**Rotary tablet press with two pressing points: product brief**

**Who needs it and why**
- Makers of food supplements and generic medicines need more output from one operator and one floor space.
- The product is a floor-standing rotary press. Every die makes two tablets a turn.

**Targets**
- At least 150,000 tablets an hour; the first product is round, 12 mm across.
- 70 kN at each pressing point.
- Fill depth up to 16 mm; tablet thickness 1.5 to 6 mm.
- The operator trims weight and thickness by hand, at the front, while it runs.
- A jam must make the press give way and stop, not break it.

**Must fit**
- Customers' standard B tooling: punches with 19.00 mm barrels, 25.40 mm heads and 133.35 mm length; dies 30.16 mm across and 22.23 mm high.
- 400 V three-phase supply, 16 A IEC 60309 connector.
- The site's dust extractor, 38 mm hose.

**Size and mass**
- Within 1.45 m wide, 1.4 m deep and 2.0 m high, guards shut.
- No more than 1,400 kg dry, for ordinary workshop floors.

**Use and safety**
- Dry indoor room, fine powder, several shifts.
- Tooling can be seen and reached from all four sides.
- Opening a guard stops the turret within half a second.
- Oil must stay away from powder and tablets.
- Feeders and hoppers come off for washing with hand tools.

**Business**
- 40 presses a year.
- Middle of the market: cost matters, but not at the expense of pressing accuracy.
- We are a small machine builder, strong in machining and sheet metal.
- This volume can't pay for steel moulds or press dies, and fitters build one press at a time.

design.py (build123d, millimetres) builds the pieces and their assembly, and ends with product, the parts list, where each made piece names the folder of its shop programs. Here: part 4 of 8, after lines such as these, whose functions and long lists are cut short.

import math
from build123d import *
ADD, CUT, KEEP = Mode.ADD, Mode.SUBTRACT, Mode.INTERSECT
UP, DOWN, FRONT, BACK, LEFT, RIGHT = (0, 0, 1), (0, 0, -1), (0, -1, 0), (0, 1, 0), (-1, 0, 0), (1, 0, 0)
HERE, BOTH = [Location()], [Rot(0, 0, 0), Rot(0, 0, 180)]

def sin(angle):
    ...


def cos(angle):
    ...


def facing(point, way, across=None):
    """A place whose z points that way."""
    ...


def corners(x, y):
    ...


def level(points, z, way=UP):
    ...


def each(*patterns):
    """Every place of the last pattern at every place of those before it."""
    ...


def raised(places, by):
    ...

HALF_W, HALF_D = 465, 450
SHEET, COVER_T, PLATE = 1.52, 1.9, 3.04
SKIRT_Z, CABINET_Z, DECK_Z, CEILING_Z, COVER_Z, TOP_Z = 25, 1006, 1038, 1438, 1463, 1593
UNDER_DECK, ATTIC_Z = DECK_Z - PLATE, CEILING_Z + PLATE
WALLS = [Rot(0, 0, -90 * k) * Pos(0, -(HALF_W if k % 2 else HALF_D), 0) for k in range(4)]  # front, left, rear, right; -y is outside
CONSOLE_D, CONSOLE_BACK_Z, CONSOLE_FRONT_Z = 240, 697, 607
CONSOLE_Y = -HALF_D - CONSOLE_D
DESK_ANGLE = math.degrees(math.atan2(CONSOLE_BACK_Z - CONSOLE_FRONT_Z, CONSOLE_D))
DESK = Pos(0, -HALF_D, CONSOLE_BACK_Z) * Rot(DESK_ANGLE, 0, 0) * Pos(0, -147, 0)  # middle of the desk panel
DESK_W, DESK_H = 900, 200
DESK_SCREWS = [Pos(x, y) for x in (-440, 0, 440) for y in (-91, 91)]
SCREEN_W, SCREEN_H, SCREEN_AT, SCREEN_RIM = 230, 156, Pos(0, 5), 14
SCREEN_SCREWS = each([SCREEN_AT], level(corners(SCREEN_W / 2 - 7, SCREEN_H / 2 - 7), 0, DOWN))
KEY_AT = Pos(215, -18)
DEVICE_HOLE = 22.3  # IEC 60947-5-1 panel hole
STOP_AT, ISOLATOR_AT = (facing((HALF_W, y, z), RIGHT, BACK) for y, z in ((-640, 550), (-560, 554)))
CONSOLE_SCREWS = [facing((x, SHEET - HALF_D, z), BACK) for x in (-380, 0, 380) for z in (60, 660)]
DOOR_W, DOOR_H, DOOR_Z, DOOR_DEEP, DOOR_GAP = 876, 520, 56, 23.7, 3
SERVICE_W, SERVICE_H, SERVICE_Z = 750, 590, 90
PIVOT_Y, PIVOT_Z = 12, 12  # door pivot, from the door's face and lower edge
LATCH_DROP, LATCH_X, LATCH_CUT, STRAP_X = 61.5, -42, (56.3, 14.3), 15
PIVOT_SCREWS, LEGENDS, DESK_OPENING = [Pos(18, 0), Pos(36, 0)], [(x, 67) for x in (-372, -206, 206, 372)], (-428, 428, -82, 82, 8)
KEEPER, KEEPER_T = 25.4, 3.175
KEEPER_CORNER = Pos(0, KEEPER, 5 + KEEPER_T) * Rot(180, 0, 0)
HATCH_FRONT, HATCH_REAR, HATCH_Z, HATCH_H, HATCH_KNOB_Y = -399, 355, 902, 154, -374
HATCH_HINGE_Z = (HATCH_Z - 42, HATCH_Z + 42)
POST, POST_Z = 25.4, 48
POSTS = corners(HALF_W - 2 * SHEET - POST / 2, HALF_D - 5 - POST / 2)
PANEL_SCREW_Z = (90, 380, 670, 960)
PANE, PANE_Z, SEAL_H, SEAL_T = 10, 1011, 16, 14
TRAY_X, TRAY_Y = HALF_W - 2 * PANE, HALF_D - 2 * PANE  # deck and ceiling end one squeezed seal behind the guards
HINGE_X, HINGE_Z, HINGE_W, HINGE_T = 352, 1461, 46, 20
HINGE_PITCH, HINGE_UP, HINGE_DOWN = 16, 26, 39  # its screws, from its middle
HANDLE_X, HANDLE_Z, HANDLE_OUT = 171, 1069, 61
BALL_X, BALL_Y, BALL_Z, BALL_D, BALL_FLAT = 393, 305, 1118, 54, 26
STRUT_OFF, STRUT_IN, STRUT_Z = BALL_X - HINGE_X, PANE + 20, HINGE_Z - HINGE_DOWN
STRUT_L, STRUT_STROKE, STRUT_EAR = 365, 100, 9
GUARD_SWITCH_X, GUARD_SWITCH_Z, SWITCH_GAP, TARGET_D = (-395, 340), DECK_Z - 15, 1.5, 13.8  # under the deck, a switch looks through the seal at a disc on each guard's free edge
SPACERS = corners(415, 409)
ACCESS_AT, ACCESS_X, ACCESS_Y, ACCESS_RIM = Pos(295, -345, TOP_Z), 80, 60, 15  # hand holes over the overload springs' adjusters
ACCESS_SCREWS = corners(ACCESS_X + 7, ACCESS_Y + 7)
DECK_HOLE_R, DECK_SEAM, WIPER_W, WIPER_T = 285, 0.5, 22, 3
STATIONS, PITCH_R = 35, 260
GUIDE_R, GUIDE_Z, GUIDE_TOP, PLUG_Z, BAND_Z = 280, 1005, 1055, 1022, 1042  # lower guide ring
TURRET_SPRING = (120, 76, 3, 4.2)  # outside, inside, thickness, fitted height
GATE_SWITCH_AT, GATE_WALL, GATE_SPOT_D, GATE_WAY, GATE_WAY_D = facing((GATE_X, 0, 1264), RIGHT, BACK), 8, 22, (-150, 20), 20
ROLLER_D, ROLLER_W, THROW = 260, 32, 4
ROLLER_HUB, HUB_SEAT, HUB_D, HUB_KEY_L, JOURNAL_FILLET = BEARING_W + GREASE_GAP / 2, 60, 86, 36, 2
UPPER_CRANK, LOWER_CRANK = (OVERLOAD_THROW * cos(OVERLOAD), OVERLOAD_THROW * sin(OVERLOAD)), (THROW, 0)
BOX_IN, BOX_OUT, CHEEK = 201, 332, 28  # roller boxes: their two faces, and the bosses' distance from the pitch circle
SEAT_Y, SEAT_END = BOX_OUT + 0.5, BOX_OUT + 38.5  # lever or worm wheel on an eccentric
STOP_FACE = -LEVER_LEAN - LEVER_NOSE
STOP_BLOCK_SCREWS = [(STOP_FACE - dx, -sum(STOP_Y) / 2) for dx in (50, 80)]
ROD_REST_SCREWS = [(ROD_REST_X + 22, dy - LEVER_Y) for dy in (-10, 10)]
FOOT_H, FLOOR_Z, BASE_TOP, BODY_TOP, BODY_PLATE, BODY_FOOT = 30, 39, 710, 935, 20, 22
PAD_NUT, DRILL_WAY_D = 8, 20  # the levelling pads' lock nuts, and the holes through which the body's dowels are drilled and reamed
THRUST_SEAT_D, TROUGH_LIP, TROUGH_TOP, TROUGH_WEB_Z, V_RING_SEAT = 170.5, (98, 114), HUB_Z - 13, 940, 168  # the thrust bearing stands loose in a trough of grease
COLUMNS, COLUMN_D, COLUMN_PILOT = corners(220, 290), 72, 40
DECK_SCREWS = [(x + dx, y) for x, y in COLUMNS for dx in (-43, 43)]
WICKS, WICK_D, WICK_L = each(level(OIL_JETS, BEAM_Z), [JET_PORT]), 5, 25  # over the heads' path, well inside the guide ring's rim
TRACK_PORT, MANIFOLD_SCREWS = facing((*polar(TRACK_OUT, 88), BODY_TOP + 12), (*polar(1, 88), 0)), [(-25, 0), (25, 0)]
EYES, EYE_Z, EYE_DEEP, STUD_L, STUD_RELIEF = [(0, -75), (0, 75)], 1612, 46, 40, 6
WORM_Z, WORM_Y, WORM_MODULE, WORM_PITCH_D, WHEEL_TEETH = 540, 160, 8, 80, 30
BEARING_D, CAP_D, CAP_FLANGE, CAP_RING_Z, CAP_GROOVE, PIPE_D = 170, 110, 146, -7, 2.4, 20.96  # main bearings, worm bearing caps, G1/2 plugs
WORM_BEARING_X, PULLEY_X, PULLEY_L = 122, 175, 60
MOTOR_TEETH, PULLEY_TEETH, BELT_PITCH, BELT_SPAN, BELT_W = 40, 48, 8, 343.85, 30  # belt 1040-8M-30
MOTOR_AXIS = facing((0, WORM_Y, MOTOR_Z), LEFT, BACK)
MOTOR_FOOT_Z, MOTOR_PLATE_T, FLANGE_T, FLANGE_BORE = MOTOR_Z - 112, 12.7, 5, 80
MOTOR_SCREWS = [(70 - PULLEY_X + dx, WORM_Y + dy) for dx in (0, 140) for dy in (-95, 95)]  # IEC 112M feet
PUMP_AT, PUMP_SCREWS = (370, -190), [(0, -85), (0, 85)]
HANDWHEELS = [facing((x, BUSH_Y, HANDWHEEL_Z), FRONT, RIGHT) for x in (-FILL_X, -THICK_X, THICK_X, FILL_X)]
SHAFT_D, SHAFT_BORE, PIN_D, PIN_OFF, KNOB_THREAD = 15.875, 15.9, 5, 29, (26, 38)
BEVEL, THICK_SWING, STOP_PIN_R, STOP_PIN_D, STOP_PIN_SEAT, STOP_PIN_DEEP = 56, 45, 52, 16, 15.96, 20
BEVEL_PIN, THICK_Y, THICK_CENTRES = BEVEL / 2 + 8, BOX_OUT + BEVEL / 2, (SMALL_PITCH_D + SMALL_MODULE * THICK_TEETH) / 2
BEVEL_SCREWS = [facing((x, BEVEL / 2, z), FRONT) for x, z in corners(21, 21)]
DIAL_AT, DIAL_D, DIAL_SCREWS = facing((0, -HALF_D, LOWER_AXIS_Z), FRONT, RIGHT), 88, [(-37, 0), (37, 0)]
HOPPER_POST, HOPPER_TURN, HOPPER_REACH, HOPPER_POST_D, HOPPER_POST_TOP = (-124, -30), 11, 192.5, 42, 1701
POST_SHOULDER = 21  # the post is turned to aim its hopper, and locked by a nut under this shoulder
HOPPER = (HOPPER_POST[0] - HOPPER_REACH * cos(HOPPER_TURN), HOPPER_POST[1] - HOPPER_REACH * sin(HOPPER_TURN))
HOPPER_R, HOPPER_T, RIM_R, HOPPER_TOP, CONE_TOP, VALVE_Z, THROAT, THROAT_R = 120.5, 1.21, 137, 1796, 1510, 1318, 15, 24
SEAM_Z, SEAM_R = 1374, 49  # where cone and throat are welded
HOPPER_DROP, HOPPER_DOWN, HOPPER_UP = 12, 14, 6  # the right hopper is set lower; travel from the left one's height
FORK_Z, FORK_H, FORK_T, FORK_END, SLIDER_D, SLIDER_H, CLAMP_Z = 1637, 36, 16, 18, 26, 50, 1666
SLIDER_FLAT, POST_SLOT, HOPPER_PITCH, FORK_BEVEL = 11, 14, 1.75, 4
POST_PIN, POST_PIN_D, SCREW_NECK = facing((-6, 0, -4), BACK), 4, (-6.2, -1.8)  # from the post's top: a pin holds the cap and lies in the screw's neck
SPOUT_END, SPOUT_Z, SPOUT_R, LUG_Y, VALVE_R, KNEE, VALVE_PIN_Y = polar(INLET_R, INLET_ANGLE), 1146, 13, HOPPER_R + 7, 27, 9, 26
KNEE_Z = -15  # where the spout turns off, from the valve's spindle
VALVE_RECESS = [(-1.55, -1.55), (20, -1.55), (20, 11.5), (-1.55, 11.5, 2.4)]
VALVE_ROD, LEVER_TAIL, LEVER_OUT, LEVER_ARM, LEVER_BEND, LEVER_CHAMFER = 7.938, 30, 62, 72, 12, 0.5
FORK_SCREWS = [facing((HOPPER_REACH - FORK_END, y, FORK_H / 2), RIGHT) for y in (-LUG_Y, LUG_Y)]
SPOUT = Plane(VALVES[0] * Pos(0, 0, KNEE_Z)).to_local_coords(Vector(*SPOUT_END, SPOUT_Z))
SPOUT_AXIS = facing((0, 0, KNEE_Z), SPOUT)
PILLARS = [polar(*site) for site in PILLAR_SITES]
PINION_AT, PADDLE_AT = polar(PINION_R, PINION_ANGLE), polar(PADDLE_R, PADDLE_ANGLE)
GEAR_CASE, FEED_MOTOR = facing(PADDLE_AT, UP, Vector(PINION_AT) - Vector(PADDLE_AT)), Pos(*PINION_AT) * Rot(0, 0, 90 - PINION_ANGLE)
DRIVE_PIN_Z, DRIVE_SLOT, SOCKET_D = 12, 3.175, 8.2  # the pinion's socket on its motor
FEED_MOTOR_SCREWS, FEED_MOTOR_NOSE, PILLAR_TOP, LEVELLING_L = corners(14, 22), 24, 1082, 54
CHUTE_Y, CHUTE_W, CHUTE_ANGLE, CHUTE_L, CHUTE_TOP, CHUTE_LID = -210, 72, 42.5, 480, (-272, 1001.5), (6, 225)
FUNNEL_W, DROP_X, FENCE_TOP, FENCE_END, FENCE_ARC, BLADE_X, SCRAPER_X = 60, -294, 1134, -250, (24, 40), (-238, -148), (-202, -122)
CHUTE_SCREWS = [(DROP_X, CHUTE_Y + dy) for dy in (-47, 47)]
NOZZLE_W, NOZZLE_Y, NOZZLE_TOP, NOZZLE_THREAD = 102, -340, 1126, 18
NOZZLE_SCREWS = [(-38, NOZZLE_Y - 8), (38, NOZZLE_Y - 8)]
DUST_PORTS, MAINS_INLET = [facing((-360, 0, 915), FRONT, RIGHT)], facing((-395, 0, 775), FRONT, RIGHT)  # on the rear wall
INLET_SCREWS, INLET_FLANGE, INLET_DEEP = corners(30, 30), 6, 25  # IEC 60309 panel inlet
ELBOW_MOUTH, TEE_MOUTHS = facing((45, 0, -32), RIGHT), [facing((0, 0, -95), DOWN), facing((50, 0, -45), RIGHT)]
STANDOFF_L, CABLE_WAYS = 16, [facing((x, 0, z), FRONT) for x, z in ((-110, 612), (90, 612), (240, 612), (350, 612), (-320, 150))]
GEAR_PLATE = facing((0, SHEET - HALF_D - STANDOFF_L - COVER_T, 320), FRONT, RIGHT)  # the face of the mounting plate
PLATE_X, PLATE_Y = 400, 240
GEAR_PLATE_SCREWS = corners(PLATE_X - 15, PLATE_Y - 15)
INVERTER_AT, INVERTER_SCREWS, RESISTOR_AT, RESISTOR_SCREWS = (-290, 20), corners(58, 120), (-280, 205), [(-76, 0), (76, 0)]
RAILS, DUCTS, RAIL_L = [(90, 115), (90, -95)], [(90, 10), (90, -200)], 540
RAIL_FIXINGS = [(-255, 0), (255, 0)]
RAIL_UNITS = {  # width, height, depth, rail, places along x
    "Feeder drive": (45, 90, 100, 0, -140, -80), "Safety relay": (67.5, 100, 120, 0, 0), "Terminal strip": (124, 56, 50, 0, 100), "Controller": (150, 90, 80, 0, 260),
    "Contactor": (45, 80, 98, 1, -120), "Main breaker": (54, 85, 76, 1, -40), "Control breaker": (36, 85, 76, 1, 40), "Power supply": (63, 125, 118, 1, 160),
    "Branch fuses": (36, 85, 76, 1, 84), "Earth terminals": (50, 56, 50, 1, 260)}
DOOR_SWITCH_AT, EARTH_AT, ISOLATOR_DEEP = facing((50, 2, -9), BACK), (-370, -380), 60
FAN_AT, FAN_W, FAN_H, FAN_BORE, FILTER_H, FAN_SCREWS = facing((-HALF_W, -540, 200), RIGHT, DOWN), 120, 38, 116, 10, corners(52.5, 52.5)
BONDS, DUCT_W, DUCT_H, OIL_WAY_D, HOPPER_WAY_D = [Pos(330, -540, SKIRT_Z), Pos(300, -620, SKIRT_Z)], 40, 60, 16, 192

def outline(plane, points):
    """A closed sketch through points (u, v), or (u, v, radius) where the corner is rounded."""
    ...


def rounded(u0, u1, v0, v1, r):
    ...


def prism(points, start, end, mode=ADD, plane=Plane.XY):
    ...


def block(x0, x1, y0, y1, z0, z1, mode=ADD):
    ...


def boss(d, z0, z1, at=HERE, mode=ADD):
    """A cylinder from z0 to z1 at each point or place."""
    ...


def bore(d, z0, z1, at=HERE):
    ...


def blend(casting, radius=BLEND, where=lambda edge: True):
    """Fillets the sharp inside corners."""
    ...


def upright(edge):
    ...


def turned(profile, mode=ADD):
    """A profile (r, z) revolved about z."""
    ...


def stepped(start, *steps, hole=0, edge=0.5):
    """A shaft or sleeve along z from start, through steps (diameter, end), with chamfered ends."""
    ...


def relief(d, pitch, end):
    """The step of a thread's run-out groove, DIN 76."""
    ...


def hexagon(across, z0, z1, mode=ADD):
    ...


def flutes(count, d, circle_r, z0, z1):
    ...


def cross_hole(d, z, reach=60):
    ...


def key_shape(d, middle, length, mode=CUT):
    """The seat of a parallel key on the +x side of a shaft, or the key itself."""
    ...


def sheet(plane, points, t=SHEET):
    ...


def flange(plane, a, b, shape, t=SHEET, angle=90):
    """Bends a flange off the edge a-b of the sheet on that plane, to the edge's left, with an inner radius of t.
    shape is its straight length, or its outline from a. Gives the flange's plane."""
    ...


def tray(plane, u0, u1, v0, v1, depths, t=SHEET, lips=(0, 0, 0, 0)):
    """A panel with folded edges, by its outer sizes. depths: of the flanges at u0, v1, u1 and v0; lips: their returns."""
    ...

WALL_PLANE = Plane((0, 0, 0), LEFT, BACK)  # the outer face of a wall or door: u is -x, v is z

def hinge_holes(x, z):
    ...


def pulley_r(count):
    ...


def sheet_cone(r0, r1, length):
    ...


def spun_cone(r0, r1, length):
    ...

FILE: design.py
def make_hopper_cone():
    return spun_cone(SEAM_R, HOPPER_R, CONE_TOP - SEAM_Z)


def make_hopper_throat():
    return spun_cone(VALVE_R, SEAM_R, SEAM_Z - VALVE_Z - THROAT)


def make_hopper_spout():
    return sheet_cone(SPOUT_R, THROAT_R, SPOUT.length - KNEE)


def valve_blank():
    r = THROAT_R - 1.3
    with BuildPart() as p:
        turned([(0, KNEE_Z - VALVE_R), (VALVE_R, KNEE_Z - VALVE_R, VALVE_R - 1), (VALVE_R, THROAT), (VALVE_R - 1.4, THROAT), (r, THROAT - 3), (r, KNEE_Z - r, r - 1), (0, KNEE_Z - r)])
    return p.part


def make_valve_body():
    with BuildPart() as p:
        add(valve_blank())
        bore(120, KNEE, 60, [SPOUT_AXIS])
        bore(43, 0, KNEE, [SPOUT_AXIS])
        bore(8, -40, 40, [facing((0, 0, 0), FRONT)])
        bore(11.2, VALVE_R - 2.6, 40, [facing((0, 0, 0), FRONT)])  # O-ring 7.5 x 2
        prism(VALVE_RECESS, -VALVE_R, 1.6 - VALVE_PIN_Y, CUT, Plane.XZ)  # the stop pin's quarter turn
    return p.part


def make_valve_flap():
    with BuildPart() as p:
        boss(45, -1, 1, [facing((0, 0, 0), RIGHT)])
        block(-6, 6, -12, 12, -6, 6)
        bore(8, -25, 25, [facing((0, 0, 0), FRONT)])
        cross_hole(3, 0)
    return p.part


def make_valve_lever():
    with BuildPart() as p:
        with BuildLine() as path:
            FilletPolyline((0, LEVER_TAIL), (0, -LEVER_OUT), (LEVER_ARM, -LEVER_OUT), radius=LEVER_BEND)
        with BuildSketch(Plane.XZ.offset(-30)):
            Circle(VALVE_ROD / 2)
        sweep(path=path.line)
        chamfer(p.faces().filter_by(GeomType.PLANE).edges(), LEVER_CHAMFER)
        bore(3, -5, 5, [facing((0, y, 0), RIGHT) for y in (0, VALVE_PIN_Y)])
    return p.part


def make_hopper_lug():
    with BuildPart() as p:
        block(-FORK_END, 0, HOPPER_R - 4, HOPPER_R + FORK_T + 1, -FORK_H / 2, FORK_H / 2)
        bore(2 * HOPPER_R, -FORK_H, FORK_H)
        bore(6.6, -FORK_END, 0, [facing((0, LUG_Y, 0), RIGHT)])
    return p.part


def make_hopper_fork():
    end, half = HOPPER_REACH - FORK_END, POST_SLOT / 2 - 0.1
    tongue = [(SLIDER_FLAT, half - FORK_BEVEL), (SLIDER_FLAT + FORK_BEVEL, half), (70, half)]  # bevelled for welds that are dressed flush
    with BuildPart() as p:
        boss(2 * (HOPPER_R + FORK_T), 0, FORK_H, [(HOPPER_REACH, 0)])
        prism(tongue + [(x, -y) for x, y in tongue[::-1]], 0, FORK_H)
        blend(p, 40, upright)
        bore(2 * HOPPER_R + 1, 0, FORK_H, [(HOPPER_REACH, 0)])
        block(end, 400, -200, 200, 0, FORK_H, CUT)
        bore(6, -16, 0, FORK_SCREWS)
    return p.part


def make_fork_slider():
    """Welded to the fork; the nut of the hopper screw"""
    with BuildPart() as p:
        stepped(0, (SLIDER_D - 0.08, SLIDER_H))
        bore(12, 0, SLIDER_H)
        block(SLIDER_FLAT, SLIDER_D, -SLIDER_D, SLIDER_D, 0, FORK_H, CUT)
    return p.part


def make_hopper_post():
    top, floor = HOPPER_POST_TOP - ATTIC_Z, FORK_Z - HOPPER_DOWN - ATTIC_Z
    with BuildPart() as p:
        stepped(-STUD_L, (24, POST_SHOULDER - STUD_RELIEF), relief(24, 3, POST_SHOULDER), (HOPPER_POST_D, top))
        bore(SLIDER_D, floor, top)
        with BuildSketch(Plane((SLIDER_FLAT - 1, 0, top), UP, RIGHT)):
            SlotCenterToCenter(2 * (top - floor), POST_SLOT)
        extrude(amount=HOPPER_POST_D, mode=CUT)
        bore(8, 0, 30, [facing((0, 0, CLAMP_Z - ATTIC_Z), LEFT)])
        bore(POST_PIN_D, -30, 30, [Pos(0, 0, top) * POST_PIN])
    return p.part


def make_post_cap():
    with BuildPart() as p:
        stepped(FORK_Z + SLIDER_H + HOPPER_UP - HOPPER_POST_TOP, (SLIDER_D - 0.05, 0), (HOPPER_POST_D, 3), hole=12.2)
        bore(POST_PIN_D, -30, 30, [POST_PIN])
    return p.part


def make_hopper_screw():
    """Lifts the fork against the floor of the post, and pushes it down against the pin in its neck."""
    with BuildPart() as p:
        stepped(FORK_Z - HOPPER_DOWN - HOPPER_POST_TOP, (12, SCREW_NECK[0]), (11.8 - POST_PIN_D, SCREW_NECK[1]), (12, 3.3), (16, 24), (27, 34), edge=1.5)
    return p.part


# ================================================================ cladding
def make_corner_post():
    with BuildPart() as p:
        block(-POST / 2, POST / 2, -POST / 2, POST / 2, 0, CABINET_Z - SHEET - POST_Z)
        bore(10, 0, 24)
        for z in PANEL_SCREW_Z:
            cross_hole(6, z - POST_Z)
    return p.part


def opening(u0, u1, z0, z1, r=2):
    prism(rounded(u0, u1, z0, z1, r), 0, SHEET, CUT, WALL_PLANE)


def vents(u, z, columns, rows):
    with BuildSketch(WALL_PLANE) as slots, Locations((u, z)), GridLocations(120, 16, columns, rows):
        SlotOverall(100, 6)
    extrude(slots.sketch, SHEET, mode=CUT)


def door_opening(w, h, z):
    opening(-w / 2 - DOOR_GAP, w / 2 + DOOR_GAP, z - DOOR_GAP, z + h + DOOR_GAP)


def end_panel():
    tray(WALL_PLANE, SHEET - HALF_W, HALF_W - SHEET, SKIRT_Z, CABINET_Z, (35, 40, 35, 0))
    bore(7, -HALF_W, HALF_W, [facing((0, HALF_D + POSTS[0][1], z), RIGHT) for z in PANEL_SCREW_Z])


def make_front_panel():
    with BuildPart() as p:
        end_panel()
        for d, places in ((24.5, HANDWHEELS), (15, [DIAL_AT]), (5.4, each([DIAL_AT], level(DIAL_SCREWS, 0))),
                          (7, CONSOLE_SCREWS), (8.7, each([GEAR_PLATE], level(GEAR_PLATE_SCREWS, 0)))):
            bore(d, -25, 5, each([WALLS[0].inverse()], places))
        bore(50, -SHEET, 0, CABLE_WAYS)
        vents(290, 605, 2, 5)  # the console's air leaves into the machine
    return p.part


def make_rear_panel():
    with BuildPart() as p:
        end_panel()
        door_opening(SERVICE_W, SERVICE_H, SERVICE_Z)
        bore(42.5, -SHEET, 0, DUST_PORTS)
        bore(46, -SHEET, 0, [MAINS_INLET])
        bore(5.5, -SHEET, 0, each([MAINS_INLET], level(INLET_SCREWS, 0)))
    return p.part


def hatch_hinges(hand):
    """On a side wall; hand is 1 on the left and -1 on the right."""
    return [Pos(-hand * (HATCH_REAR + 2), 0, z) * Rot(0, -90 * hand, 0) for z in HATCH_HINGE_Z]


def make_left_panel():
    u, z = HALF_D - 3, CABINET_Z - 2 * SHEET
    half = [(u, SKIRT_Z), (u, CABINET_Z), (409, CABINET_Z), (409, z - 1), (407, z - 1), (407, z)]
    with BuildPart() as p:
        sheet(WALL_PLANE, half + [(-a, b) for a, b in half[::-1]])
        flange(WALL_PLANE, (-407, z), (407, z), 40 - 2 * SHEET)
        door_opening(SERVICE_W, SERVICE_H, SERVICE_Z)
        opening(HATCH_FRONT - DOOR_GAP, HATCH_REAR + 4, HATCH_Z - HATCH_H / 2 - DOOR_GAP, HATCH_Z + HATCH_H / 2 + DOOR_GAP)
        bore(6.6, 0, SHEET, each(hatch_hinges(1), hinge_holes(0, HINGE_UP)))
        bore(7, 0, SHEET, [facing((y, 0, z), BACK) for _, y in POSTS[1:3] for z in PANEL_SCREW_Z])
    return p.part


def make_right_panel():
    return mirror(make_left_panel(), Plane.YZ)


def hatch(hand):
    """Reaches the lower cams; it is notched over the chute."""
    u0, u1 = sorted((hand * HATCH_FRONT, hand * HATCH_REAR))
    with BuildPart() as p:
        tray(WALL_PLANE, u0, u1, HATCH_Z - HATCH_H / 2, HATCH_Z + HATCH_H / 2, (DOOR_DEEP, DOOR_DEEP, DOOR_DEEP, 0))
        opening(CHUTE_Y - 58, CHUTE_Y + 58, 800, 890, 6)
        bore(20.5, 0, SHEET, [facing((-hand * HATCH_KNOB_Y, 0, HATCH_Z), BACK)])
        bore(6.6, 0, SHEET, each(hatch_hinges(hand), hinge_holes(0, -HINGE_DOWN)))
    return p.part


def make_left_hatch():
    return hatch(1)


def make_right_hatch():
    return hatch(-1)


def door_pivots(w):
    return [facing((s * w / 2, PIVOT_Y, PIVOT_Z), (s, 0, 0), UP) for s in (-1, 1)]


def door(w, h):
    tray(WALL_PLANE, -w / 2, w / 2, 0, h, (DOOR_DEEP,) * 4)
    opening(-LATCH_CUT[0], LATCH_CUT[0], h - LATCH_DROP - LATCH_CUT[1], h - LATCH_DROP + LATCH_CUT[1])
    bore(4.5, -SHEET, 0, each(door_pivots(w), PIVOT_SCREWS))


def make_console_door():
    with BuildPart() as p:
        door(DOOR_W, DOOR_H)
    return p.part


def make_service_door():
    with BuildPart() as p:
        door(SERVICE_W, SERVICE_H)
        vents(0, 150, 4, 6)  # cooling air for the motor
    return p.part


def make_door_keeper():
    """The door shuts against its lip, and the latch cam turns behind it"""
    with BuildPart() as p:
        prism([(0, 0), (KEEPER, 0), (KEEPER, KEEPER_T), (KEEPER_T, KEEPER_T), (KEEPER_T, KEEPER), (0, KEEPER)], -25, 62, plane=Plane.YZ)
        bore(12, 0, 30, [KEEPER_CORNER.inverse() * DOOR_SWITCH_AT])  # M12 x 1
    return p.part


def latch_cam(reach):
    with BuildPart() as p:
        prism(rounded(-10, reach, -10, 10, 8), 0, PLATE)
        block(-4.1, 4.1, -4.1, 4.1, 0, PLATE, CUT)
    return p.part


def make_door_cam():
    return latch_cam(LATCH_DROP)


def make_hatch_cam():
    return latch_cam(HATCH_KNOB_Y - HATCH_FRONT)


def make_latch_strap():
    with BuildPart() as p:
        tray(Plane.XY, -12, 12, -19, 19, (0, 21, 0, 21))
        bore(5.5, 0, SHEET)
    return p.part


def make_console_front():
    x, face = HALF_W - SHEET, WALL_PLANE.offset(CONSOLE_Y)
    front, back = (2 * SHEET * sin(a / 2) / cos(a / 2) for a in (90 - DESK_ANGLE, 90 + DESK_ANGLE))  # what the two bends take
    top, slope = CONSOLE_FRONT_Z - front, CONSOLE_D / cos(DESK_ANGLE) - front - back
    with BuildPart() as p:
        sheet(face, [(-x, SKIRT_Z), (-x, top), (x, top), (x, SKIRT_Z)])
        desk = flange(face, (-x, top), (x, top), slope, angle=90 - DESK_ANGLE)
        flange(desk, (0, slope), (2 * x, slope), 45, angle=90 + DESK_ANGLE)
        u, z0, z1 = DOOR_W / 2 + DOOR_GAP, DOOR_Z - DOOR_GAP, DOOR_Z + DOOR_H + DOOR_GAP
        prism(rounded(-u, u, z0, z1, 2), 0, SHEET, CUT, face)
        prism(rounded(*DESK_OPENING), -SHEET, 0, CUT, Plane(DESK))
        bore(5.4, -SHEET, 0, each([DESK], DESK_SCREWS))
        bore(8.7, -2 * SHEET, 0, CONSOLE_SCREWS[1::2])
    return p.part


def make_console_floor():
    with BuildPart() as p:
        tray(Plane.XY.offset(SKIRT_Z), SHEET - HALF_W, HALF_W - SHEET, CONSOLE_Y + SHEET, -HALF_D, (0, 50, 0, 0))
        bore(8.7, -2 * SHEET, 0, CONSOLE_SCREWS[::2])
        bore(6, 0, SHEET, BONDS)
    return p.part


def console_side(x):
    sheet(Plane.YZ.offset(x), [(-HALF_D, SKIRT_Z), (-HALF_D, CONSOLE_BACK_Z, 2 * SHEET), (CONSOLE_Y, CONSOLE_FRONT_Z, 2 * SHEET), (CONSOLE_Y, SKIRT_Z)])


def make_console_left_side():
    with BuildPart() as p:
        console_side(-HALF_W)
        bore(FAN_BORE, 0, SHEET, [FAN_AT])
        bore(4.5, 0, SHEET, each([FAN_AT], level(FAN_SCREWS, 0)))
    return p.part


def make_console_right_side():
    with BuildPart() as p:
        console_side(HALF_W - SHEET)
        bore(DEVICE_HOLE, -SHEET, 0, [STOP_AT, ISOLATOR_AT])
    return p.part


def make_desk_panel():
    x, y = SCREEN_W / 2 - SCREEN_RIM + 0.5, SCREEN_H / 2 - SCREEN_RIM + 0.5
    with BuildPart() as p:
        sheet(Plane.XY, rounded(-DESK_W / 2, DESK_W / 2, -DESK_H / 2, DESK_H / 2, 5))
        prism(rounded(-x, x, -y, y, 1), 0, SHEET, CUT, Plane(SCREEN_AT))
        bore(DEVICE_HOLE, 0, SHEET, [KEY_AT])
        bore(4.5, -SHEET, SHEET, DESK_SCREWS + SCREEN_SCREWS)
    return p.part


def make_legend_plate():
    with BuildPart() as p:
        sheet(Plane.XY, rounded(-72, 72, -20, 20, 5), 0.91)
        prism(rounded(-8, 34, -11, -1, 2), 0, 1, CUT)
    return p.part


def make_deck_half():
    with BuildPart() as p:
        tray(Plane((0, 0, DECK_Z), LEFT, DOWN), DECK_SEAM / 2, TRAY_X, -TRAY_Y, TRAY_Y, (0,) + (DECK_Z - CABINET_Z,) * 3, PLATE)
        prism(rounded(DROP_X - 14, DROP_X + 14, CHUTE_Y - 27, CHUTE_Y + 27, 4), UNDER_DECK, DECK_Z, CUT)
        for d, points in ((2 * DECK_HOLE_R, HERE), (COLUMN_D + 1, COLUMNS), (7, DECK_SCREWS), (25, PILLARS), (10, [PINION_AT]), (11, corners(BALL_X, BALL_Y)),
                          (5.5, CHUTE_SCREWS + each([FEED_MOTOR], level(FEED_MOTOR_SCREWS, 0)) + each(BOTH, level(NOZZLE_SCREWS, 0))),
                          (31, each(BOTH, [Pos(0, NOZZLE_Y)]))):
            bore(d, UNDER_DECK, DECK_Z, points)
        bore(12, 0, 2 * PANE, GUARD_SWITCHES[:2])  # M12 x 1
    return p.part


def make_deck_wiper():
    """Glued under a deck half; it wipes the turret and keeps powder from the lower cams"""
    with BuildPart() as p:
        boss(2 * (GUIDE_R + WIPER_W), -WIPER_T, 0)
        bore(2 * GUIDE_R, -WIPER_T, 0)
        block(-TRAY_X, -DECK_SEAM / 2, -TRAY_Y, TRAY_Y, -WIPER_T, 0, KEEP)
        with Locations(FEED_MOTOR):
            block(0, FEED_MOTOR_NOSE + 0.5, -TRAY_Y, TRAY_Y, -WIPER_T, 0, CUT)
    return p.part


STRUT_X = [BALL_Y - STRUT_OFF if k % 2 else HINGE_X for k in range(4)]  # along each wall
GUARD_TARGETS = [wall * facing((GUARD_SWITCH_X[k % 2], PANE, GUARD_SWITCH_Z), BACK, RIGHT) for k, wall in enumerate(WALLS)]
GUARD_SWITCHES = raised(GUARD_TARGETS, SWITCH_GAP)
OIL_WAYS = each(BOTH, level([(at.position.X, at.position.Y) for at in WICKS], CEILING_Z))


def make_ceiling():
    with BuildPart() as p:
        tray(Plane.XY.offset(CEILING_Z), -TRAY_X, TRAY_X, -TRAY_Y, TRAY_Y, (COVER_Z - CEILING_Z - 0.5,) * 4, PLATE)
        for side in BOTH:
            for x, y in ((ROLLER_D / 2 + 5, ROLLER_W / 2 + 3), (75, CHEEK + 4)):  # the upper roller lifts out through this slot
                prism(rounded(-x, x, -y, y, 5), CEILING_Z, ATTIC_Z, CUT, Plane(side * Pos(-UPPER_CRANK[0], -PITCH_R)))
            prism(rounded(STOP_FACE - 3, 40, -SEAT_END - 3, 3 - SEAT_Y, 3), CEILING_Z, ATTIC_Z, CUT, Plane(side))
            prism(rounded(-40, 40, -BOX_IN, 80 - BOX_IN, 10), CEILING_Z, ATTIC_Z, CUT, Plane(side))  # hand hole over the screw that keeps the eccentric in
        for d, points in ((31, COLUMNS[:2]), (HOPPER_WAY_D, [HOPPER]), (25, [HOPPER_POST, EYES[0]]), (11, STOP_BLOCK_SCREWS), (5, ROD_REST_SCREWS), (9, SPACERS[:2])):
            bore(d, CEILING_Z, ATTIC_Z, each(BOTH, level(points, 0)))
        bore(OIL_WAY_D, 0, PLATE, OIL_WAYS)
        bore(GATE_WAY_D, CEILING_Z, ATTIC_Z, [GATE_WAY])
        bore(5, CEILING_Z, ATTIC_Z, MANIFOLD_SCREWS)
    return p.part


GUARD_HINGES = each(WALLS, [Pos(x, 0, HINGE_Z) for x in (-HINGE_X, HINGE_X)])


def make_top_cover():
    with BuildPart() as p:
        tray(Plane((0, 0, TOP_Z), LEFT, DOWN), -HALF_W, HALF_W, -HALF_D, HALF_D, (TOP_Z - COVER_Z,) * 4, COVER_T, lips=(0, 18, 0, 18))
        for d, points in ((2 * HOPPER_R + 4, [HOPPER]), (HOPPER_POST_D + 2, [HOPPER_POST]), (52, EYES[:1]), (9, SPACERS[:2])):
            bore(d, TOP_Z - COVER_T, TOP_Z, each(BOTH, level(points, 0)))
        bore(6.6, 0, COVER_T, each(GUARD_HINGES, hinge_holes(0, HINGE_UP)))
        for side in BOTH:
            prism(rounded(-ACCESS_X, ACCESS_X, -ACCESS_Y, ACCESS_Y, 20), -COVER_T, 0, CUT, Plane(side * ACCESS_AT))
        bore(5.4, -COVER_T, 0, each(BOTH, [ACCESS_AT], level(ACCESS_SCREWS, 0)))
    return p.part


def make_access_lid():
    x, y = ACCESS_X + ACCESS_RIM, ACCESS_Y + ACCESS_RIM
    with BuildPart() as p:
        sheet(Plane.XY, rounded(-x, x, -y, y, 8))
        bore(4.5, 0, SHEET, ACCESS_SCREWS)
    return p.part


def make_cover_spacer():
    length = TOP_Z - COVER_T - ATTIC_Z
    with BuildPart() as p:
        stepped(0, (25.4, length))
        bore(8, 0, 18)
        bore(8, length - 18, length)
    return p.part


# ================================================================ guards
HANDLE_ENDS = [facing((s * HANDLE_X, 0, HANDLE_Z), FRONT, (-s, 0, 0)) for s in (-1, 1)]


def guard_pane(half, fixings, switch_x):
    with BuildPart() as p:
        sheet(WALL_PLANE, rounded(-half, half, PANE_Z, HINGE_Z - 2, 3), PANE)
        bore(7, 0, PANE, [hole for x in fixings for s in (-1, 1) for hole in hinge_holes(s * x, STRUT_Z)])
        bore(9, -PANE, 0, HANDLE_ENDS)
        bore(TARGET_D + 0.2, -SHEET, 0, [facing((switch_x, PANE, GUARD_SWITCH_Z), BACK)])
        for x in (-HINGE_X, HINGE_X):  # notches behind the knuckles
            prism(rounded(x - HINGE_W / 2 - 1, x + HINGE_W / 2 + 1, HINGE_Z - 12, HINGE_Z + 9, 3), 0, PANE, CUT, WALL_PLANE)
    return p.part


def make_front_guard():
    return guard_pane(HALF_W, [HINGE_X], GUARD_SWITCH_X[0])


def make_side_guard():
    return guard_pane(HALF_D - PANE - 2, [HINGE_X, STRUT_X[1]], GUARD_SWITCH_X[1])


def make_switch_target():
    """Glued flush into a guard's lower edge; ferritic, so that the switch has its full range"""
    with BuildPart() as p:
        boss(TARGET_D, -SHEET, 0)
    return p.part


def hinge_leaf(way, length, screws, knuckles, pin_bore):
    """Block hinge with blind threads from behind; the leaves meet at 90 degrees."""
    r, w = HINGE_T / 2, HINGE_W / 2
    with BuildPart() as p:
        prism([(0, way * r), (0, way * length), (-HINGE_T, way * length, 4), (-HINGE_T, way * r)], -w, w, plane=Plane.YZ)
        for x0, x1 in knuckles:
            prism([(0, way * r), (-0.4, way * (0.2 - r), r - 0.3), (0.4 - HINGE_T, way * (0.2 - r), r - 0.3), (-HINGE_T, way * r)], x0, x1, plane=Plane.YZ)
        bore(pin_bore, -w, w, [facing((0, -r, 0), RIGHT)])
        bore(6, -15, 0, hinge_holes(0, way * screws))
    return p.part


def make_hinge_fixed_leaf():
    return hinge_leaf(1, 42, HINGE_UP, [(-HINGE_W / 2, -9), (9, HINGE_W / 2)], 6)


def make_hinge_moving_leaf():
    return hinge_leaf(-1, 50, HINGE_DOWN, [(-8.9, 8.9)], 6.1)


def make_strut_bracket():
    out = STRUT_IN - PANE
    with BuildPart() as p:
        block(-HINGE_W / 2, HINGE_W / 2, 0, 5, -12, 12)
        prism([(5, -STRUT_EAR), (out + 14, -STRUT_EAR, 7), (out + 14, STRUT_EAR, 3), (5, STRUT_EAR)], -10, 10, plane=Plane.YZ)
        block(-5.1, 5.1, 5, 40, -12, 12, CUT)
        bore(8, -10, 10, [facing((0, out, 0), RIGHT)])
        bore(6.6, 0, 5, hinge_holes(0, 0))
    return p.part


def make_hinge_backing():
    with BuildPart() as p:
        sheet(WALL_PLANE, rounded(-HINGE_W / 2 - 2, HINGE_W / 2 + 2, -12, 12, 3), PLATE)
        bore(6.6, 0, PLATE, hinge_holes(0, 0))
    return p.part


def make_ball_post():
    flats = [facing((0, 0, 0), way) for way in (RIGHT, BACK)]
    with BuildPart() as p:
        Sphere(BALL_D / 2, rotation=(0, 0, 225))
        boss(32, DECK_Z - BALL_Z, 0)
        bore(30, BALL_FLAT, BALL_D, flats)
        bore(6, BALL_FLAT - 14, BALL_D, flats)
        bore(10, DECK_Z - BALL_Z, DECK_Z - BALL_Z + 22)
    return p.part


# ================================================================ bought: fasteners, bearings, seals
def cap_screw(d, length):
    head, key = {4: (7, 3), 5: (8.5, 4), 6: (10, 5), 8: (13, 6), 10: (16, 8), 12: (18, 10), 16: (24, 14)}[d]
    with BuildPart() as p:
        stepped(-length, (d, 0), (head, d), edge=0.6)
        hexagon(key, 0.45 * d, d, CUT)
    return p.part


def button_screw(d, length):
    head, key = {4: (7.6, 2.5), 5: (9.5, 3), 6: (10.5, 4), 8: (14, 5)}[d]
    with BuildPart() as p:
        turned([(0, -length), (d / 2 - 0.5, -length), (d / 2, 0.5 - length), (d / 2, 0), (head / 2, 0), (head / 2, 0.08 * d), (0.45 * head, 0.22 * d), (0.4 * d, 0.55 * d), (0, 0.55 * d)])
        hexagon(key, 0.2 * d, d, CUT)
    return p.part


def set_screw(d, length, point=0.6):
    with BuildPart() as p:
        turned([(0, -length), (d / 2 - point, -length), (d / 2, point - length), (d / 2, 0), (0, 0)])
        hexagon(d / 2, -d / 2, 0, CUT)
    return p.part


NUTS = {4: (7, 3.2), 5: (8, 4.7), 6: (10, 5.2), 10: (16, 8.4), 12: (18, 10.8), 16: (24, 14.8), 30: (46, 25.6)}


def nut(d, across=None, high=None):
    across, high = (across, high) if across else NUTS[d]
    with BuildPart() as p:
        hexagon(across, 0, high)
        bore(d, 0, high)
    return p.part


def dome_nut():
    with BuildPart() as p:
        hexagon(10, 0, 4.8)
        turned([(0, 4.8), (4.75, 4.8), (4.75, 12, 4.5), (0, 12)])
        bore(6, 0, 7.2)
    return p.part


def ring(inner, outer, z0, z1):
    with BuildPart() as p:
        boss(outer, z0, z1)
        bore(inner, z0, z1)
    return p.part


def round_part(start, *steps, hole=0, edge=0.4):
    with BuildPart() as p:
        stepped(start, *steps, hole=hole, edge=edge)
    return p.part


def clinch_nut(d):
    shank, body, high = {4: (5.4, 7.9, 2), 6: (8.7, 11, 4)}[d]
    return round_part(-0.9, (shank, 0), (body, high), hole=d, edge=0.1)


def pin(d, length):
    return round_part(0, (d, length))


def parallel_key(d, length):
    with BuildPart() as p:
        key_shape(d, 0, length, ADD)
    return p.part


def hub_key():
    with BuildPart() as p:
        key_shape(HUB_SEAT, SEAT_END, 2 * HUB_KEY_L, ADD)
        bore(HUB_D, SEAT_END, SEAT_END + HUB_KEY_L)
    return p.part


def levelling_pad():
    with BuildPart() as p:
        stepped(0, (110, 12), (16, FOOT_H + 30), edge=1.5)
        hexagon(24, 12, FOOT_H - PAD_NUT - 2)
    return p.part


def inner_ring(d, outside, width):
    return ring(d, d + 0.32 * (outside - d), 0, width)


def outer_ring(d, outside, width):
    return ring(d + 0.32 * (outside - d) + 0.1, outside, 0, width)


def ball_rings(d, outside, width):
    """The grooved inner ring of a deep-groove bearing, and the outer ring with the balls as one torus"""
    pitch, middle = (d + 0.32 * (outside - d)) / 2, Pos(0, 0, width / 2)
    return inner_ring(d, outside, width) - middle * Torus(pitch, width / 8 + 0.05), outer_ring(d, outside, width) + middle * Torus(pitch, width / 8)


def o_ring(d, cord):
    with BuildPart() as p:
        Torus((d + cord) / 2, cord / 2)
    return p.part


def cap_ring():
    """The 3 mm cord, squeezed between the groove's floor and the bore."""
    with BuildPart() as p:
        turned(rounded(CAP_D / 2 - CAP_GROOVE, CAP_D / 2, -1.7, 1.7, 1.1))
    return p.part


def v_ring():
    """Stretched onto the turret's hub; its lip, bent back by 2.5 of the ring's free 14.5, presses on the rim of the grease trough."""
    r = V_RING_SEAT / 2
    with BuildPart() as p:
        turned([(r, 4), (r + 7, -0.3), (r + 8, -0.3), (r + 8, 1), (r + 3, 4.5), (r + 8, 4.5), (r + 8, 12), (r, 12)])
    return p.part


def disc_spring():
    outer, inner, thick, high = TURRET_SPRING
    with BuildPart() as p:
        turned([(outer / 2, 0), (outer / 2, thick), (inner / 2 + 1, high), (inner / 2, high), (inner / 2, high - thick), (outer / 2 - 1, 0)])
    return p.part


def hex_plug(d, length, across, high):
    with BuildPart() as p:
        boss(d, -length, 0)
        hexagon(across, 0, high)
    return p.part


def grease_nipple():
    with BuildPart() as p:
        turned([(0, -6), (5, -6), (5, 4), (2.2, 6), (2.2, 8), (3.3, 9.5), (2, 12), (0, 12)])
        hexagon(11, 0, 4)
    return p.part


def shaft_nut():
    with BuildPart() as p:
        stepped(0, (98, 13), hole=75)
        with PolarLocations(49, 4):
            block(-3.5, 3.5, -4, 4, 0, 13, CUT)
    return p.part


def eye_bolt():
    with BuildPart() as p:
        with Locations((0, 0, 45)):
            Torus(35, 10, rotation=(90, 0, 0))
        turned([(0, -36), (12, -36), (12, 0), (25, 0), (25, 6), (17, 16), (0, 16)])
    return p.part


def star(z0):
    turned([(0, z0), (10, z0), (10, z0 + 10), (21, z0 + 10, 2), (21, z0 + 26, 5), (0, z0 + 26)])
    flutes(7, 11, 23, z0, z0 + 26)


def star_knob():
    with BuildPart() as p:
        boss(8, 0, 32)
        star(32)
    return p.part

# ================================================================ bought: units
def motor_case():
    """IEC 112M on feet; z runs along the shaft, and y points down."""
    with BuildPart() as p:
        turned([(0, -155), (108, -155, 20), (108, -70), (94, -70), (94, 150), (60, PULLEY_X - 3), (0, PULLEY_X - 3)])
        with PolarLocations(0, 24, 7.5):
            block(90, 108, -2, 2, -68, 135)
        for s in (-1, 1):
            block(s * 45, s * 112, 98, 112, -55, 125)
            block(s * 45, s * 62, 65, 100, -55, 125)
        block(-165, -85, -55, 55, 10, 120)  # terminal box
        bore(12, 0, 14, each([MOTOR_AXIS.inverse()], level(MOTOR_SCREWS, MOTOR_FOOT_Z)))
        bore(35.1, 60, PULLEY_X)
        bore(60.2, 59.9, 120.1)
    return p.part


def motor_shaft():
    with BuildPart() as p:
        stepped(60, (60, 120), (35, PULLEY_X), (28, PULLEY_X + PULLEY_L - 0.5))
        key_shape(28, PULLEY_X + PULLEY_L / 2, 45)
        bore(10, PULLEY_X + PULLEY_L - 24, PULLEY_X + PULLEY_L)
    return p.part


def drive_belt():
    lean = math.degrees(math.asin((pulley_r(PULLEY_TEETH) - pulley_r(MOTOR_TEETH)) / BELT_SPAN))
    with BuildPart() as p:
        for grow, mode in ((2.4, ADD), (0.02, CUT)):
            small, large = pulley_r(MOTOR_TEETH) + grow, pulley_r(PULLEY_TEETH) + grow
            a, b = (small * cos(lean), small * sin(lean)), (large * cos(lean), large * sin(lean) - BELT_SPAN)
            with BuildSketch():
                with BuildLine():
                    ThreePointArc((-a[0], a[1]), (0, small), a)
                    Line(a, b)
                    ThreePointArc(b, (0, -BELT_SPAN - large), (-b[0], b[1]))
                    Line((-b[0], b[1]), (-a[0], a[1]))
                make_face()
            extrude(amount=BELT_W, dir=UP, mode=mode)
    return p.part


def feeder_motor():
    with BuildPart() as p:
        prism(rounded(-34, FEED_MOTOR_NOSE, -30, 30, 6), -54, 0)
        boss(50, 30, 106, [facing((0, 0, -29), LEFT)])
        bore(8.1, -30, 0)
        bore(20.2, -30.1, -9.9)
        bore(5, -12, 0, FEED_MOTOR_SCREWS)
    return p.part


def feeder_motor_shaft():
    with BuildPart() as p:
        stepped(-30, (20, -10), (8, PLATE + 22))
        cross_hole(3, PLATE + DRIVE_PIN_Z)
    return p.part


def bevel_case():
    h = BEVEL / 2
    with BuildPart() as p:
        block(-h, h, -h, h, -h, h)
        for axis, start in ((facing((0, 0, 0), FRONT), -h), (Location(), 12.5)):
            bore(24.1, start, h, [axis])
            bore(30.2, 17.9, 24.1, [axis])
        bore(6.6, 0, BEVEL, BEVEL_SCREWS)
    return p.part


def bevel_sleeve(start):
    with BuildPart() as p:
        stepped(start, (24, 18), (30, 24), (24, BEVEL_PIN + 7), hole=SHAFT_BORE)
        cross_hole(PIN_D, BEVEL_PIN)
    return p.part


def oil_pump():
    with BuildPart() as p:
        prism(rounded(-50, 50, -100, 100, 10), 0, 4)
        prism(rounded(-52, 52, -70, 70, 12), 4, 160)
        block(-48, 48, -65, 20, 160, 230)
        boss(40, 160, 175, [(0, 45)])
        bore(9, 0, 4, PUMP_SCREWS)
    return p.part


def dust_elbow():
    with BuildPart() as p:
        stepped(-52, (36, 0), (30, 15))
        hexagon(40, -7, 0)
        boss(32, -45, 0, [ELBOW_MOUTH])
        bore(25, -49, 15)
        bore(24, -45, 0, [ELBOW_MOUTH])
    return p.part


def dust_tee():
    end = TEE_MOUTHS[0].position.Z
    with BuildPart() as p:
        stepped(end, (32, -66), (40, -SHEET - 4), (54, -SHEET), (42, 10), (38, 40))
        boss(32, -50, 0, TEE_MOUTHS[1:])
        bore(27, end, 40)
        bore(27, -50, 0, TEE_MOUTHS[1:])
    return p.part


def oil_manifold():
    with BuildPart() as p:
        block(-60, 60, -10, 10, 0, 20)
        boss(10, 0, 28, [facing((x, 0, 10), (0, y, 0)) for x, y in corners(45, 1)] + HERE)
        bore(5.5, 0, 20, MANIFOLD_SCREWS)
    return p.part


def oil_fitting():
    with BuildPart() as p:
        stepped(-6, (6, 0), (8, 16))
        hexagon(10, 0, 6)
        bore(2.5, -6, 16)
    return p.part


def tie_mount():
    with BuildPart() as p:
        prism(rounded(-12.5, 12.5, -12.5, 12.5, 2), 0, 1.5)
        block(-5, 5, -3, 3, 1.5, 5)
        block(-2.8, 2.8, -3, 3, 1.5, 3.6, CUT)
    return p.part


def mains_inlet():
    with BuildPart() as p:
        prism(rounded(-37.5, 37.5, -37.5, 37.5, 7), 0, INLET_FLANGE)
        stepped(-INLET_DEEP, (44, 0), (53.5, 54), edge=1)
        bore(49.5, 17, 54)
        bore(5.5, 0, INLET_FLANGE, INLET_SCREWS)
        with PolarLocations(10.75, 4):
            boss(5, 17, 52)
    return p.part


def isolator_block():
    with BuildPart() as p:
        prism(rounded(-24, 24, -24, 24, 3), -ISOLATOR_DEEP - 6, -16)
        bore(21, -ISOLATOR_DEEP, -16)
    return p.part


def handle_end():
    with BuildPart() as p:
        revolve(outline(Plane.XZ, [(-16.5, HANDLE_OUT), (-16.5, HANDLE_OUT + 17.5, 15), (25, HANDLE_OUT + 13.5), (25, HANDLE_OUT)]), Axis((0, 0, HANDLE_OUT), RIGHT))
        boss(28, 0, HANDLE_OUT)
        bore(8, 0, 14)
    return p.part


def strut_eye():
    boss(16, -4.8, 4.8, [facing((0, 0, 0), RIGHT)])
    cross_hole(8.1, 0)


def strut_tube():
    with BuildPart() as p:
        turned([(0, -6), (4.5, -6), (4.5, -28), (9.5, -28, 2), (9.5, -232), (8.8, -233), (9.5, -234), (9.5, -256, 2), (4.05, -256), (4.05, -215), (7.05, -215), (7.05, -34), (0, -34)])
        strut_eye()
    return p.part


def strut_rod():
    with BuildPart() as p:
        stepped(6, (8, 150), (14, 158))
        strut_eye()
    return p.part


def shoulder_screw():
    with BuildPart() as p:
        stepped(-11, (6, 0), (8, 20), (13, 25.5))
        hexagon(4, 22, 26, CUT)
    return p.part


def pivot_block():
    with BuildPart() as p:
        block(-14, 14, SHEET - PIVOT_Y, PIVOT_Y - SHEET, 4, 24)
        bore(8.06, 4, 20)
        bore(14.1, 9.9, 20.1)
    return p.part


def pivot_leaf():
    with BuildPart() as p:
        prism(rounded(-7, 45, -8, 8, 6), 0, 2.8)
        stepped(1, (8, 10), (14, 20))
        bore(4, 0, 3, PIVOT_SCREWS)
    return p.part


CAM_DEPTH = SHEET + KEEPER  # the latch cams lie this far behind the doors' faces


def latch_spindle(top):
    boss(12, -CAM_DEPTH, top)
    block(-4, 4, -4, 4, -CAM_DEPTH - 3, -CAM_DEPTH)
    bore(5, -CAM_DEPTH - 3, -CAM_DEPTH + 9)


def latch_case():
    with BuildPart() as p:
        prism(rounded(-61.5, 61.5, -18.5, 18.5, 3), 0, 3)
        prism(rounded(-56, 56, -14, 14, 3), -21, 0)
        prism(rounded(-55, 56, -12.5, 12.5, 2), 1, 3, CUT)
        block(38, 50, -11, 11, 1, 2.8)  # release button
        boss(20, 1, 3, [(LATCH_X, 0)])
        bore(12.06, -21, 3, [(LATCH_X, 0)])
        bore(5, -21, -10, [(STRAP_X, 0)])
    return p.part


def latch_handle():
    with BuildPart() as p:
        prism([(-11, -11, 10), (78, -11), (78, 11), (-11, 11, 10)], 3.05, 7)
        boss(16, 7, 8, [(67, 0)])  # lock barrel
        block(66.3, 67.7, -4, 4, 5, 8, CUT)
        boss(16, -23, -21.05)
        latch_spindle(4)
    return p.part


def hatch_knob():
    with BuildPart() as p:
        star(6.05)
        boss(14, -22, -20.05)
        latch_spindle(7)
    return p.part


def touchscreen():
    x, y = SCREEN_W / 2, SCREEN_H / 2
    with BuildPart() as p:
        prism(rounded(-x, x, -y, y, 4), 0, 6)
        prism(rounded(SCREEN_RIM - x, x - SCREEN_RIM, SCREEN_RIM - y, y - SCREEN_RIM, 2), -32, 0)
        block(-86, 86, -42, 42, 4.5, 6, CUT)
        bore(4, 0, 5, corners(x - 7, y - 7))
    return p.part


def screen_glass():
    with BuildPart() as p:
        block(-86, 86, -42, 42, 4.5, 5.5)
    return p.part


def panel_switch(bezel, high, deep):
    """The body of a 22 mm panel device, with the room for its actuator's stem."""
    with BuildPart() as p:
        stepped(-deep, (21, -14), (22, 0), (bezel, high))
        bore(8.06, -20, high)
        bore(14.1, -24, -13.95)
    return p.part


def switch_stem(top):
    stepped(-20, (14, -14), (8, top))


def stop_mushroom():
    with BuildPart() as p:
        switch_stem(21)
        turned([(0, 20), (22.5, 20), (22.5, 26, 3), (10, 32, 12), (0, 32)])
    return p.part


def isolator_handle():
    with BuildPart() as p:
        switch_stem(7)
        boss(45, 6.05, 24)
        prism(rounded(-7, 7, -22, 22, 5), 24, 47)
    return p.part


def switch_key():
    with BuildPart() as p:
        switch_stem(13)
        boss(18, 12.05, 14)
        prism([(-4, 14), (4, 14), (4, 20), (11, 24, 4), (11, 44, 9), (-11, 44, 9), (-11, 24, 4), (-4, 20)], -1.2, 1.2, plane=Plane.XZ)
        bore(5, -2, 2, [facing((0, 0, 37), FRONT)])
    return p.part


# ================================================================ electrics
def on_plate(centres, fixings=((0, 0),)):
    return [Pos(x + dx, y + dy) for x, y in centres for dx, dy in fixings]


def make_mounting_plate():
    with BuildPart() as p:
        prism(rounded(-PLATE_X, PLATE_X, -PLATE_Y, PLATE_Y, 6), -COVER_T, 0)
        bore(7, -COVER_T, 0, GEAR_PLATE_SCREWS)
        bore(70, 0, 30, each([GEAR_PLATE.inverse() * WALLS[0]], CABLE_WAYS[4:]))
        bore(4, -COVER_T, 0, on_plate(RAILS + DUCTS, RAIL_FIXINGS) + on_plate([INVERTER_AT], INVERTER_SCREWS) + on_plate([RESISTOR_AT], RESISTOR_SCREWS))
    return p.part


def din_rail():  # EN 60715, 35 x 7.5
    half = [(13.5, 0), (13.5, 6.5), (17.5, 6.5), (17.5, 7.5), (12.5, 7.5), (12.5, 1)]
    with BuildPart() as p:
        prism(half + [(-y, z) for y, z in half[::-1]], -RAIL_L / 2, RAIL_L / 2, plane=Plane.YZ)
        bore(4.5, 0, 1, RAIL_FIXINGS)
    return p.part


def wiring_duct():
    half = DUCT_W / 2
    with BuildPart() as p:
        block(-RAIL_L / 2, RAIL_L / 2, -half, half, 0, DUCT_H)
        block(-RAIL_L / 2, RAIL_L / 2, 1.5 - half, half - 1.5, 1, DUCT_H, CUT)
        for s in (-1, 1):  # the lid's grooves
            block(-RAIL_L / 2, RAIL_L / 2, s * (half - 0.7), s * half, DUCT_H - 6, DUCT_H - 3, CUT)
        with GridLocations(20, 0, 26, 1):
            block(-4, 4, -half, half, 15, DUCT_H, CUT)
        for x in (x - DUCTS[0][0] for unit in RAIL_UNITS.values() for x in unit[4:]):  # fingers trimmed where wires leave
            block(x - 9, x + 9, -half, half, 15, DUCT_H, CUT)
        bore(4.5, 0, 1, RAIL_FIXINGS)
    return p.part


def duct_lid():
    half = [(DUCT_W / 2 + y, DUCT_H + z) for y, z in ((0, 0), (0, -3), (-0.6, -3), (0.3, -6), (1.3, -6), (1.3, 1.3))]
    with BuildPart() as p:
        prism(half + [(-y, z) for y, z in half[::-1]], -RAIL_L / 2, RAIL_L / 2, plane=Plane.YZ)
    return p.part


def fan_frame():
    half = FAN_W / 2
    with BuildPart() as p:
        prism(rounded(-half, half, -half, half, 7), 0, FAN_H)
        bore(FAN_BORE, 0, FAN_H)
        with PolarLocations(0, 4):
            block(0, half - 1, -2, 2, FAN_H - 4, FAN_H)
        stepped(6, (20, 26), (12, FAN_H - 4), (46, FAN_H))
        bore(4.5, 0, FAN_H, FAN_SCREWS)
    return p.part


def fan_rotor():
    with BuildPart() as p:
        boss(46, 2, FAN_H - 6)
        for k in range(7):
            prism([(-11, 5), (-9, 5), (11, 29), (9, 29)], 19, FAN_BORE / 2 - 2.5, plane=Plane.YZ.rotated((0, 0, 360 * k / 7)))
        bore(20.06, 5.95, 26.05)
        bore(12.1, 26, FAN_H)
    return p.part


def fan_filter():
    half = FAN_W / 2 + 2
    with BuildPart() as p:
        prism(rounded(-half, half, -half, half, 8), -FILTER_H, 0)
        bore(FAN_BORE, 3 - FILTER_H, 0)
        with GridLocations(8, 46, 11, 2):
            block(-3, 3, -21, 21, -FILTER_H, 3 - FILTER_H, CUT)
        bore(4.5, -FILTER_H, 0, FAN_SCREWS)
    return p.part


def grommet(hole, clear, t, lip):
    return round_part(-lip, (hole + 2 * lip, 0), (hole, t), (hole + 2 * lip, t + lip), hole=clear)


def door_seal():
    """Runs from one hinge over the top of the console's door to the other; the opening's edge squeezes it by a quarter."""
    x, grow = DOOR_W / 2, DOOR_GAP + 1
    strip = [(x, 60), (x + grow, 60), (x + grow, DOOR_H + grow, 3), (-x - grow, DOOR_H + grow, 3), (-x - grow, 60), (-x, 60), (-x, DOOR_H), (x, DOOR_H)]
    with BuildPart() as p:
        prism(strip, 0, 10, plane=WALL_PLANE)
    return p.part


def rail_unit(width, high, deep):
    """A device that clips on the rail, with a terminal shoulder above and below its face."""
    half = [(17.5, 7.5), (17.5, 6.5), (16.7, 6.5), (17.7, 4), (high / 2, 4), (high / 2, deep - 18), (high / 2 - 16, deep - 18), (high / 2 - 16, deep)]
    with BuildPart() as p:
        prism(half + [(-y, z) for y, z in half[::-1]], -width / 2, width / 2, plane=Plane.YZ)
    return p.part


def inverter():
    with BuildPart() as p:
        block(-70, 70, -130, 130, 0, 1)
        prism(rounded(-70, 70, -110, 110, 5), 1, 160)
        with GridLocations(12, 0, 10, 1):
            block(-4, 4, -110, 110, 8, 55, CUT)
        block(-35, 35, 10, 90, 160, 166)
        bore(4.5, 0, 1, INVERTER_SCREWS)
    return p.part


def braking_resistor():
    with BuildPart() as p:
        prism(rounded(-83, 83, -20, 20, 3), 0, 1)
        block(-68, 68, -20, 20, 1, 26)
        bore(4.5, 0, 1, RESISTOR_SCREWS)
    return p.part


# ================================================================ places
MAIN_WHEEL = Pos(0, 0, WORM_Z)
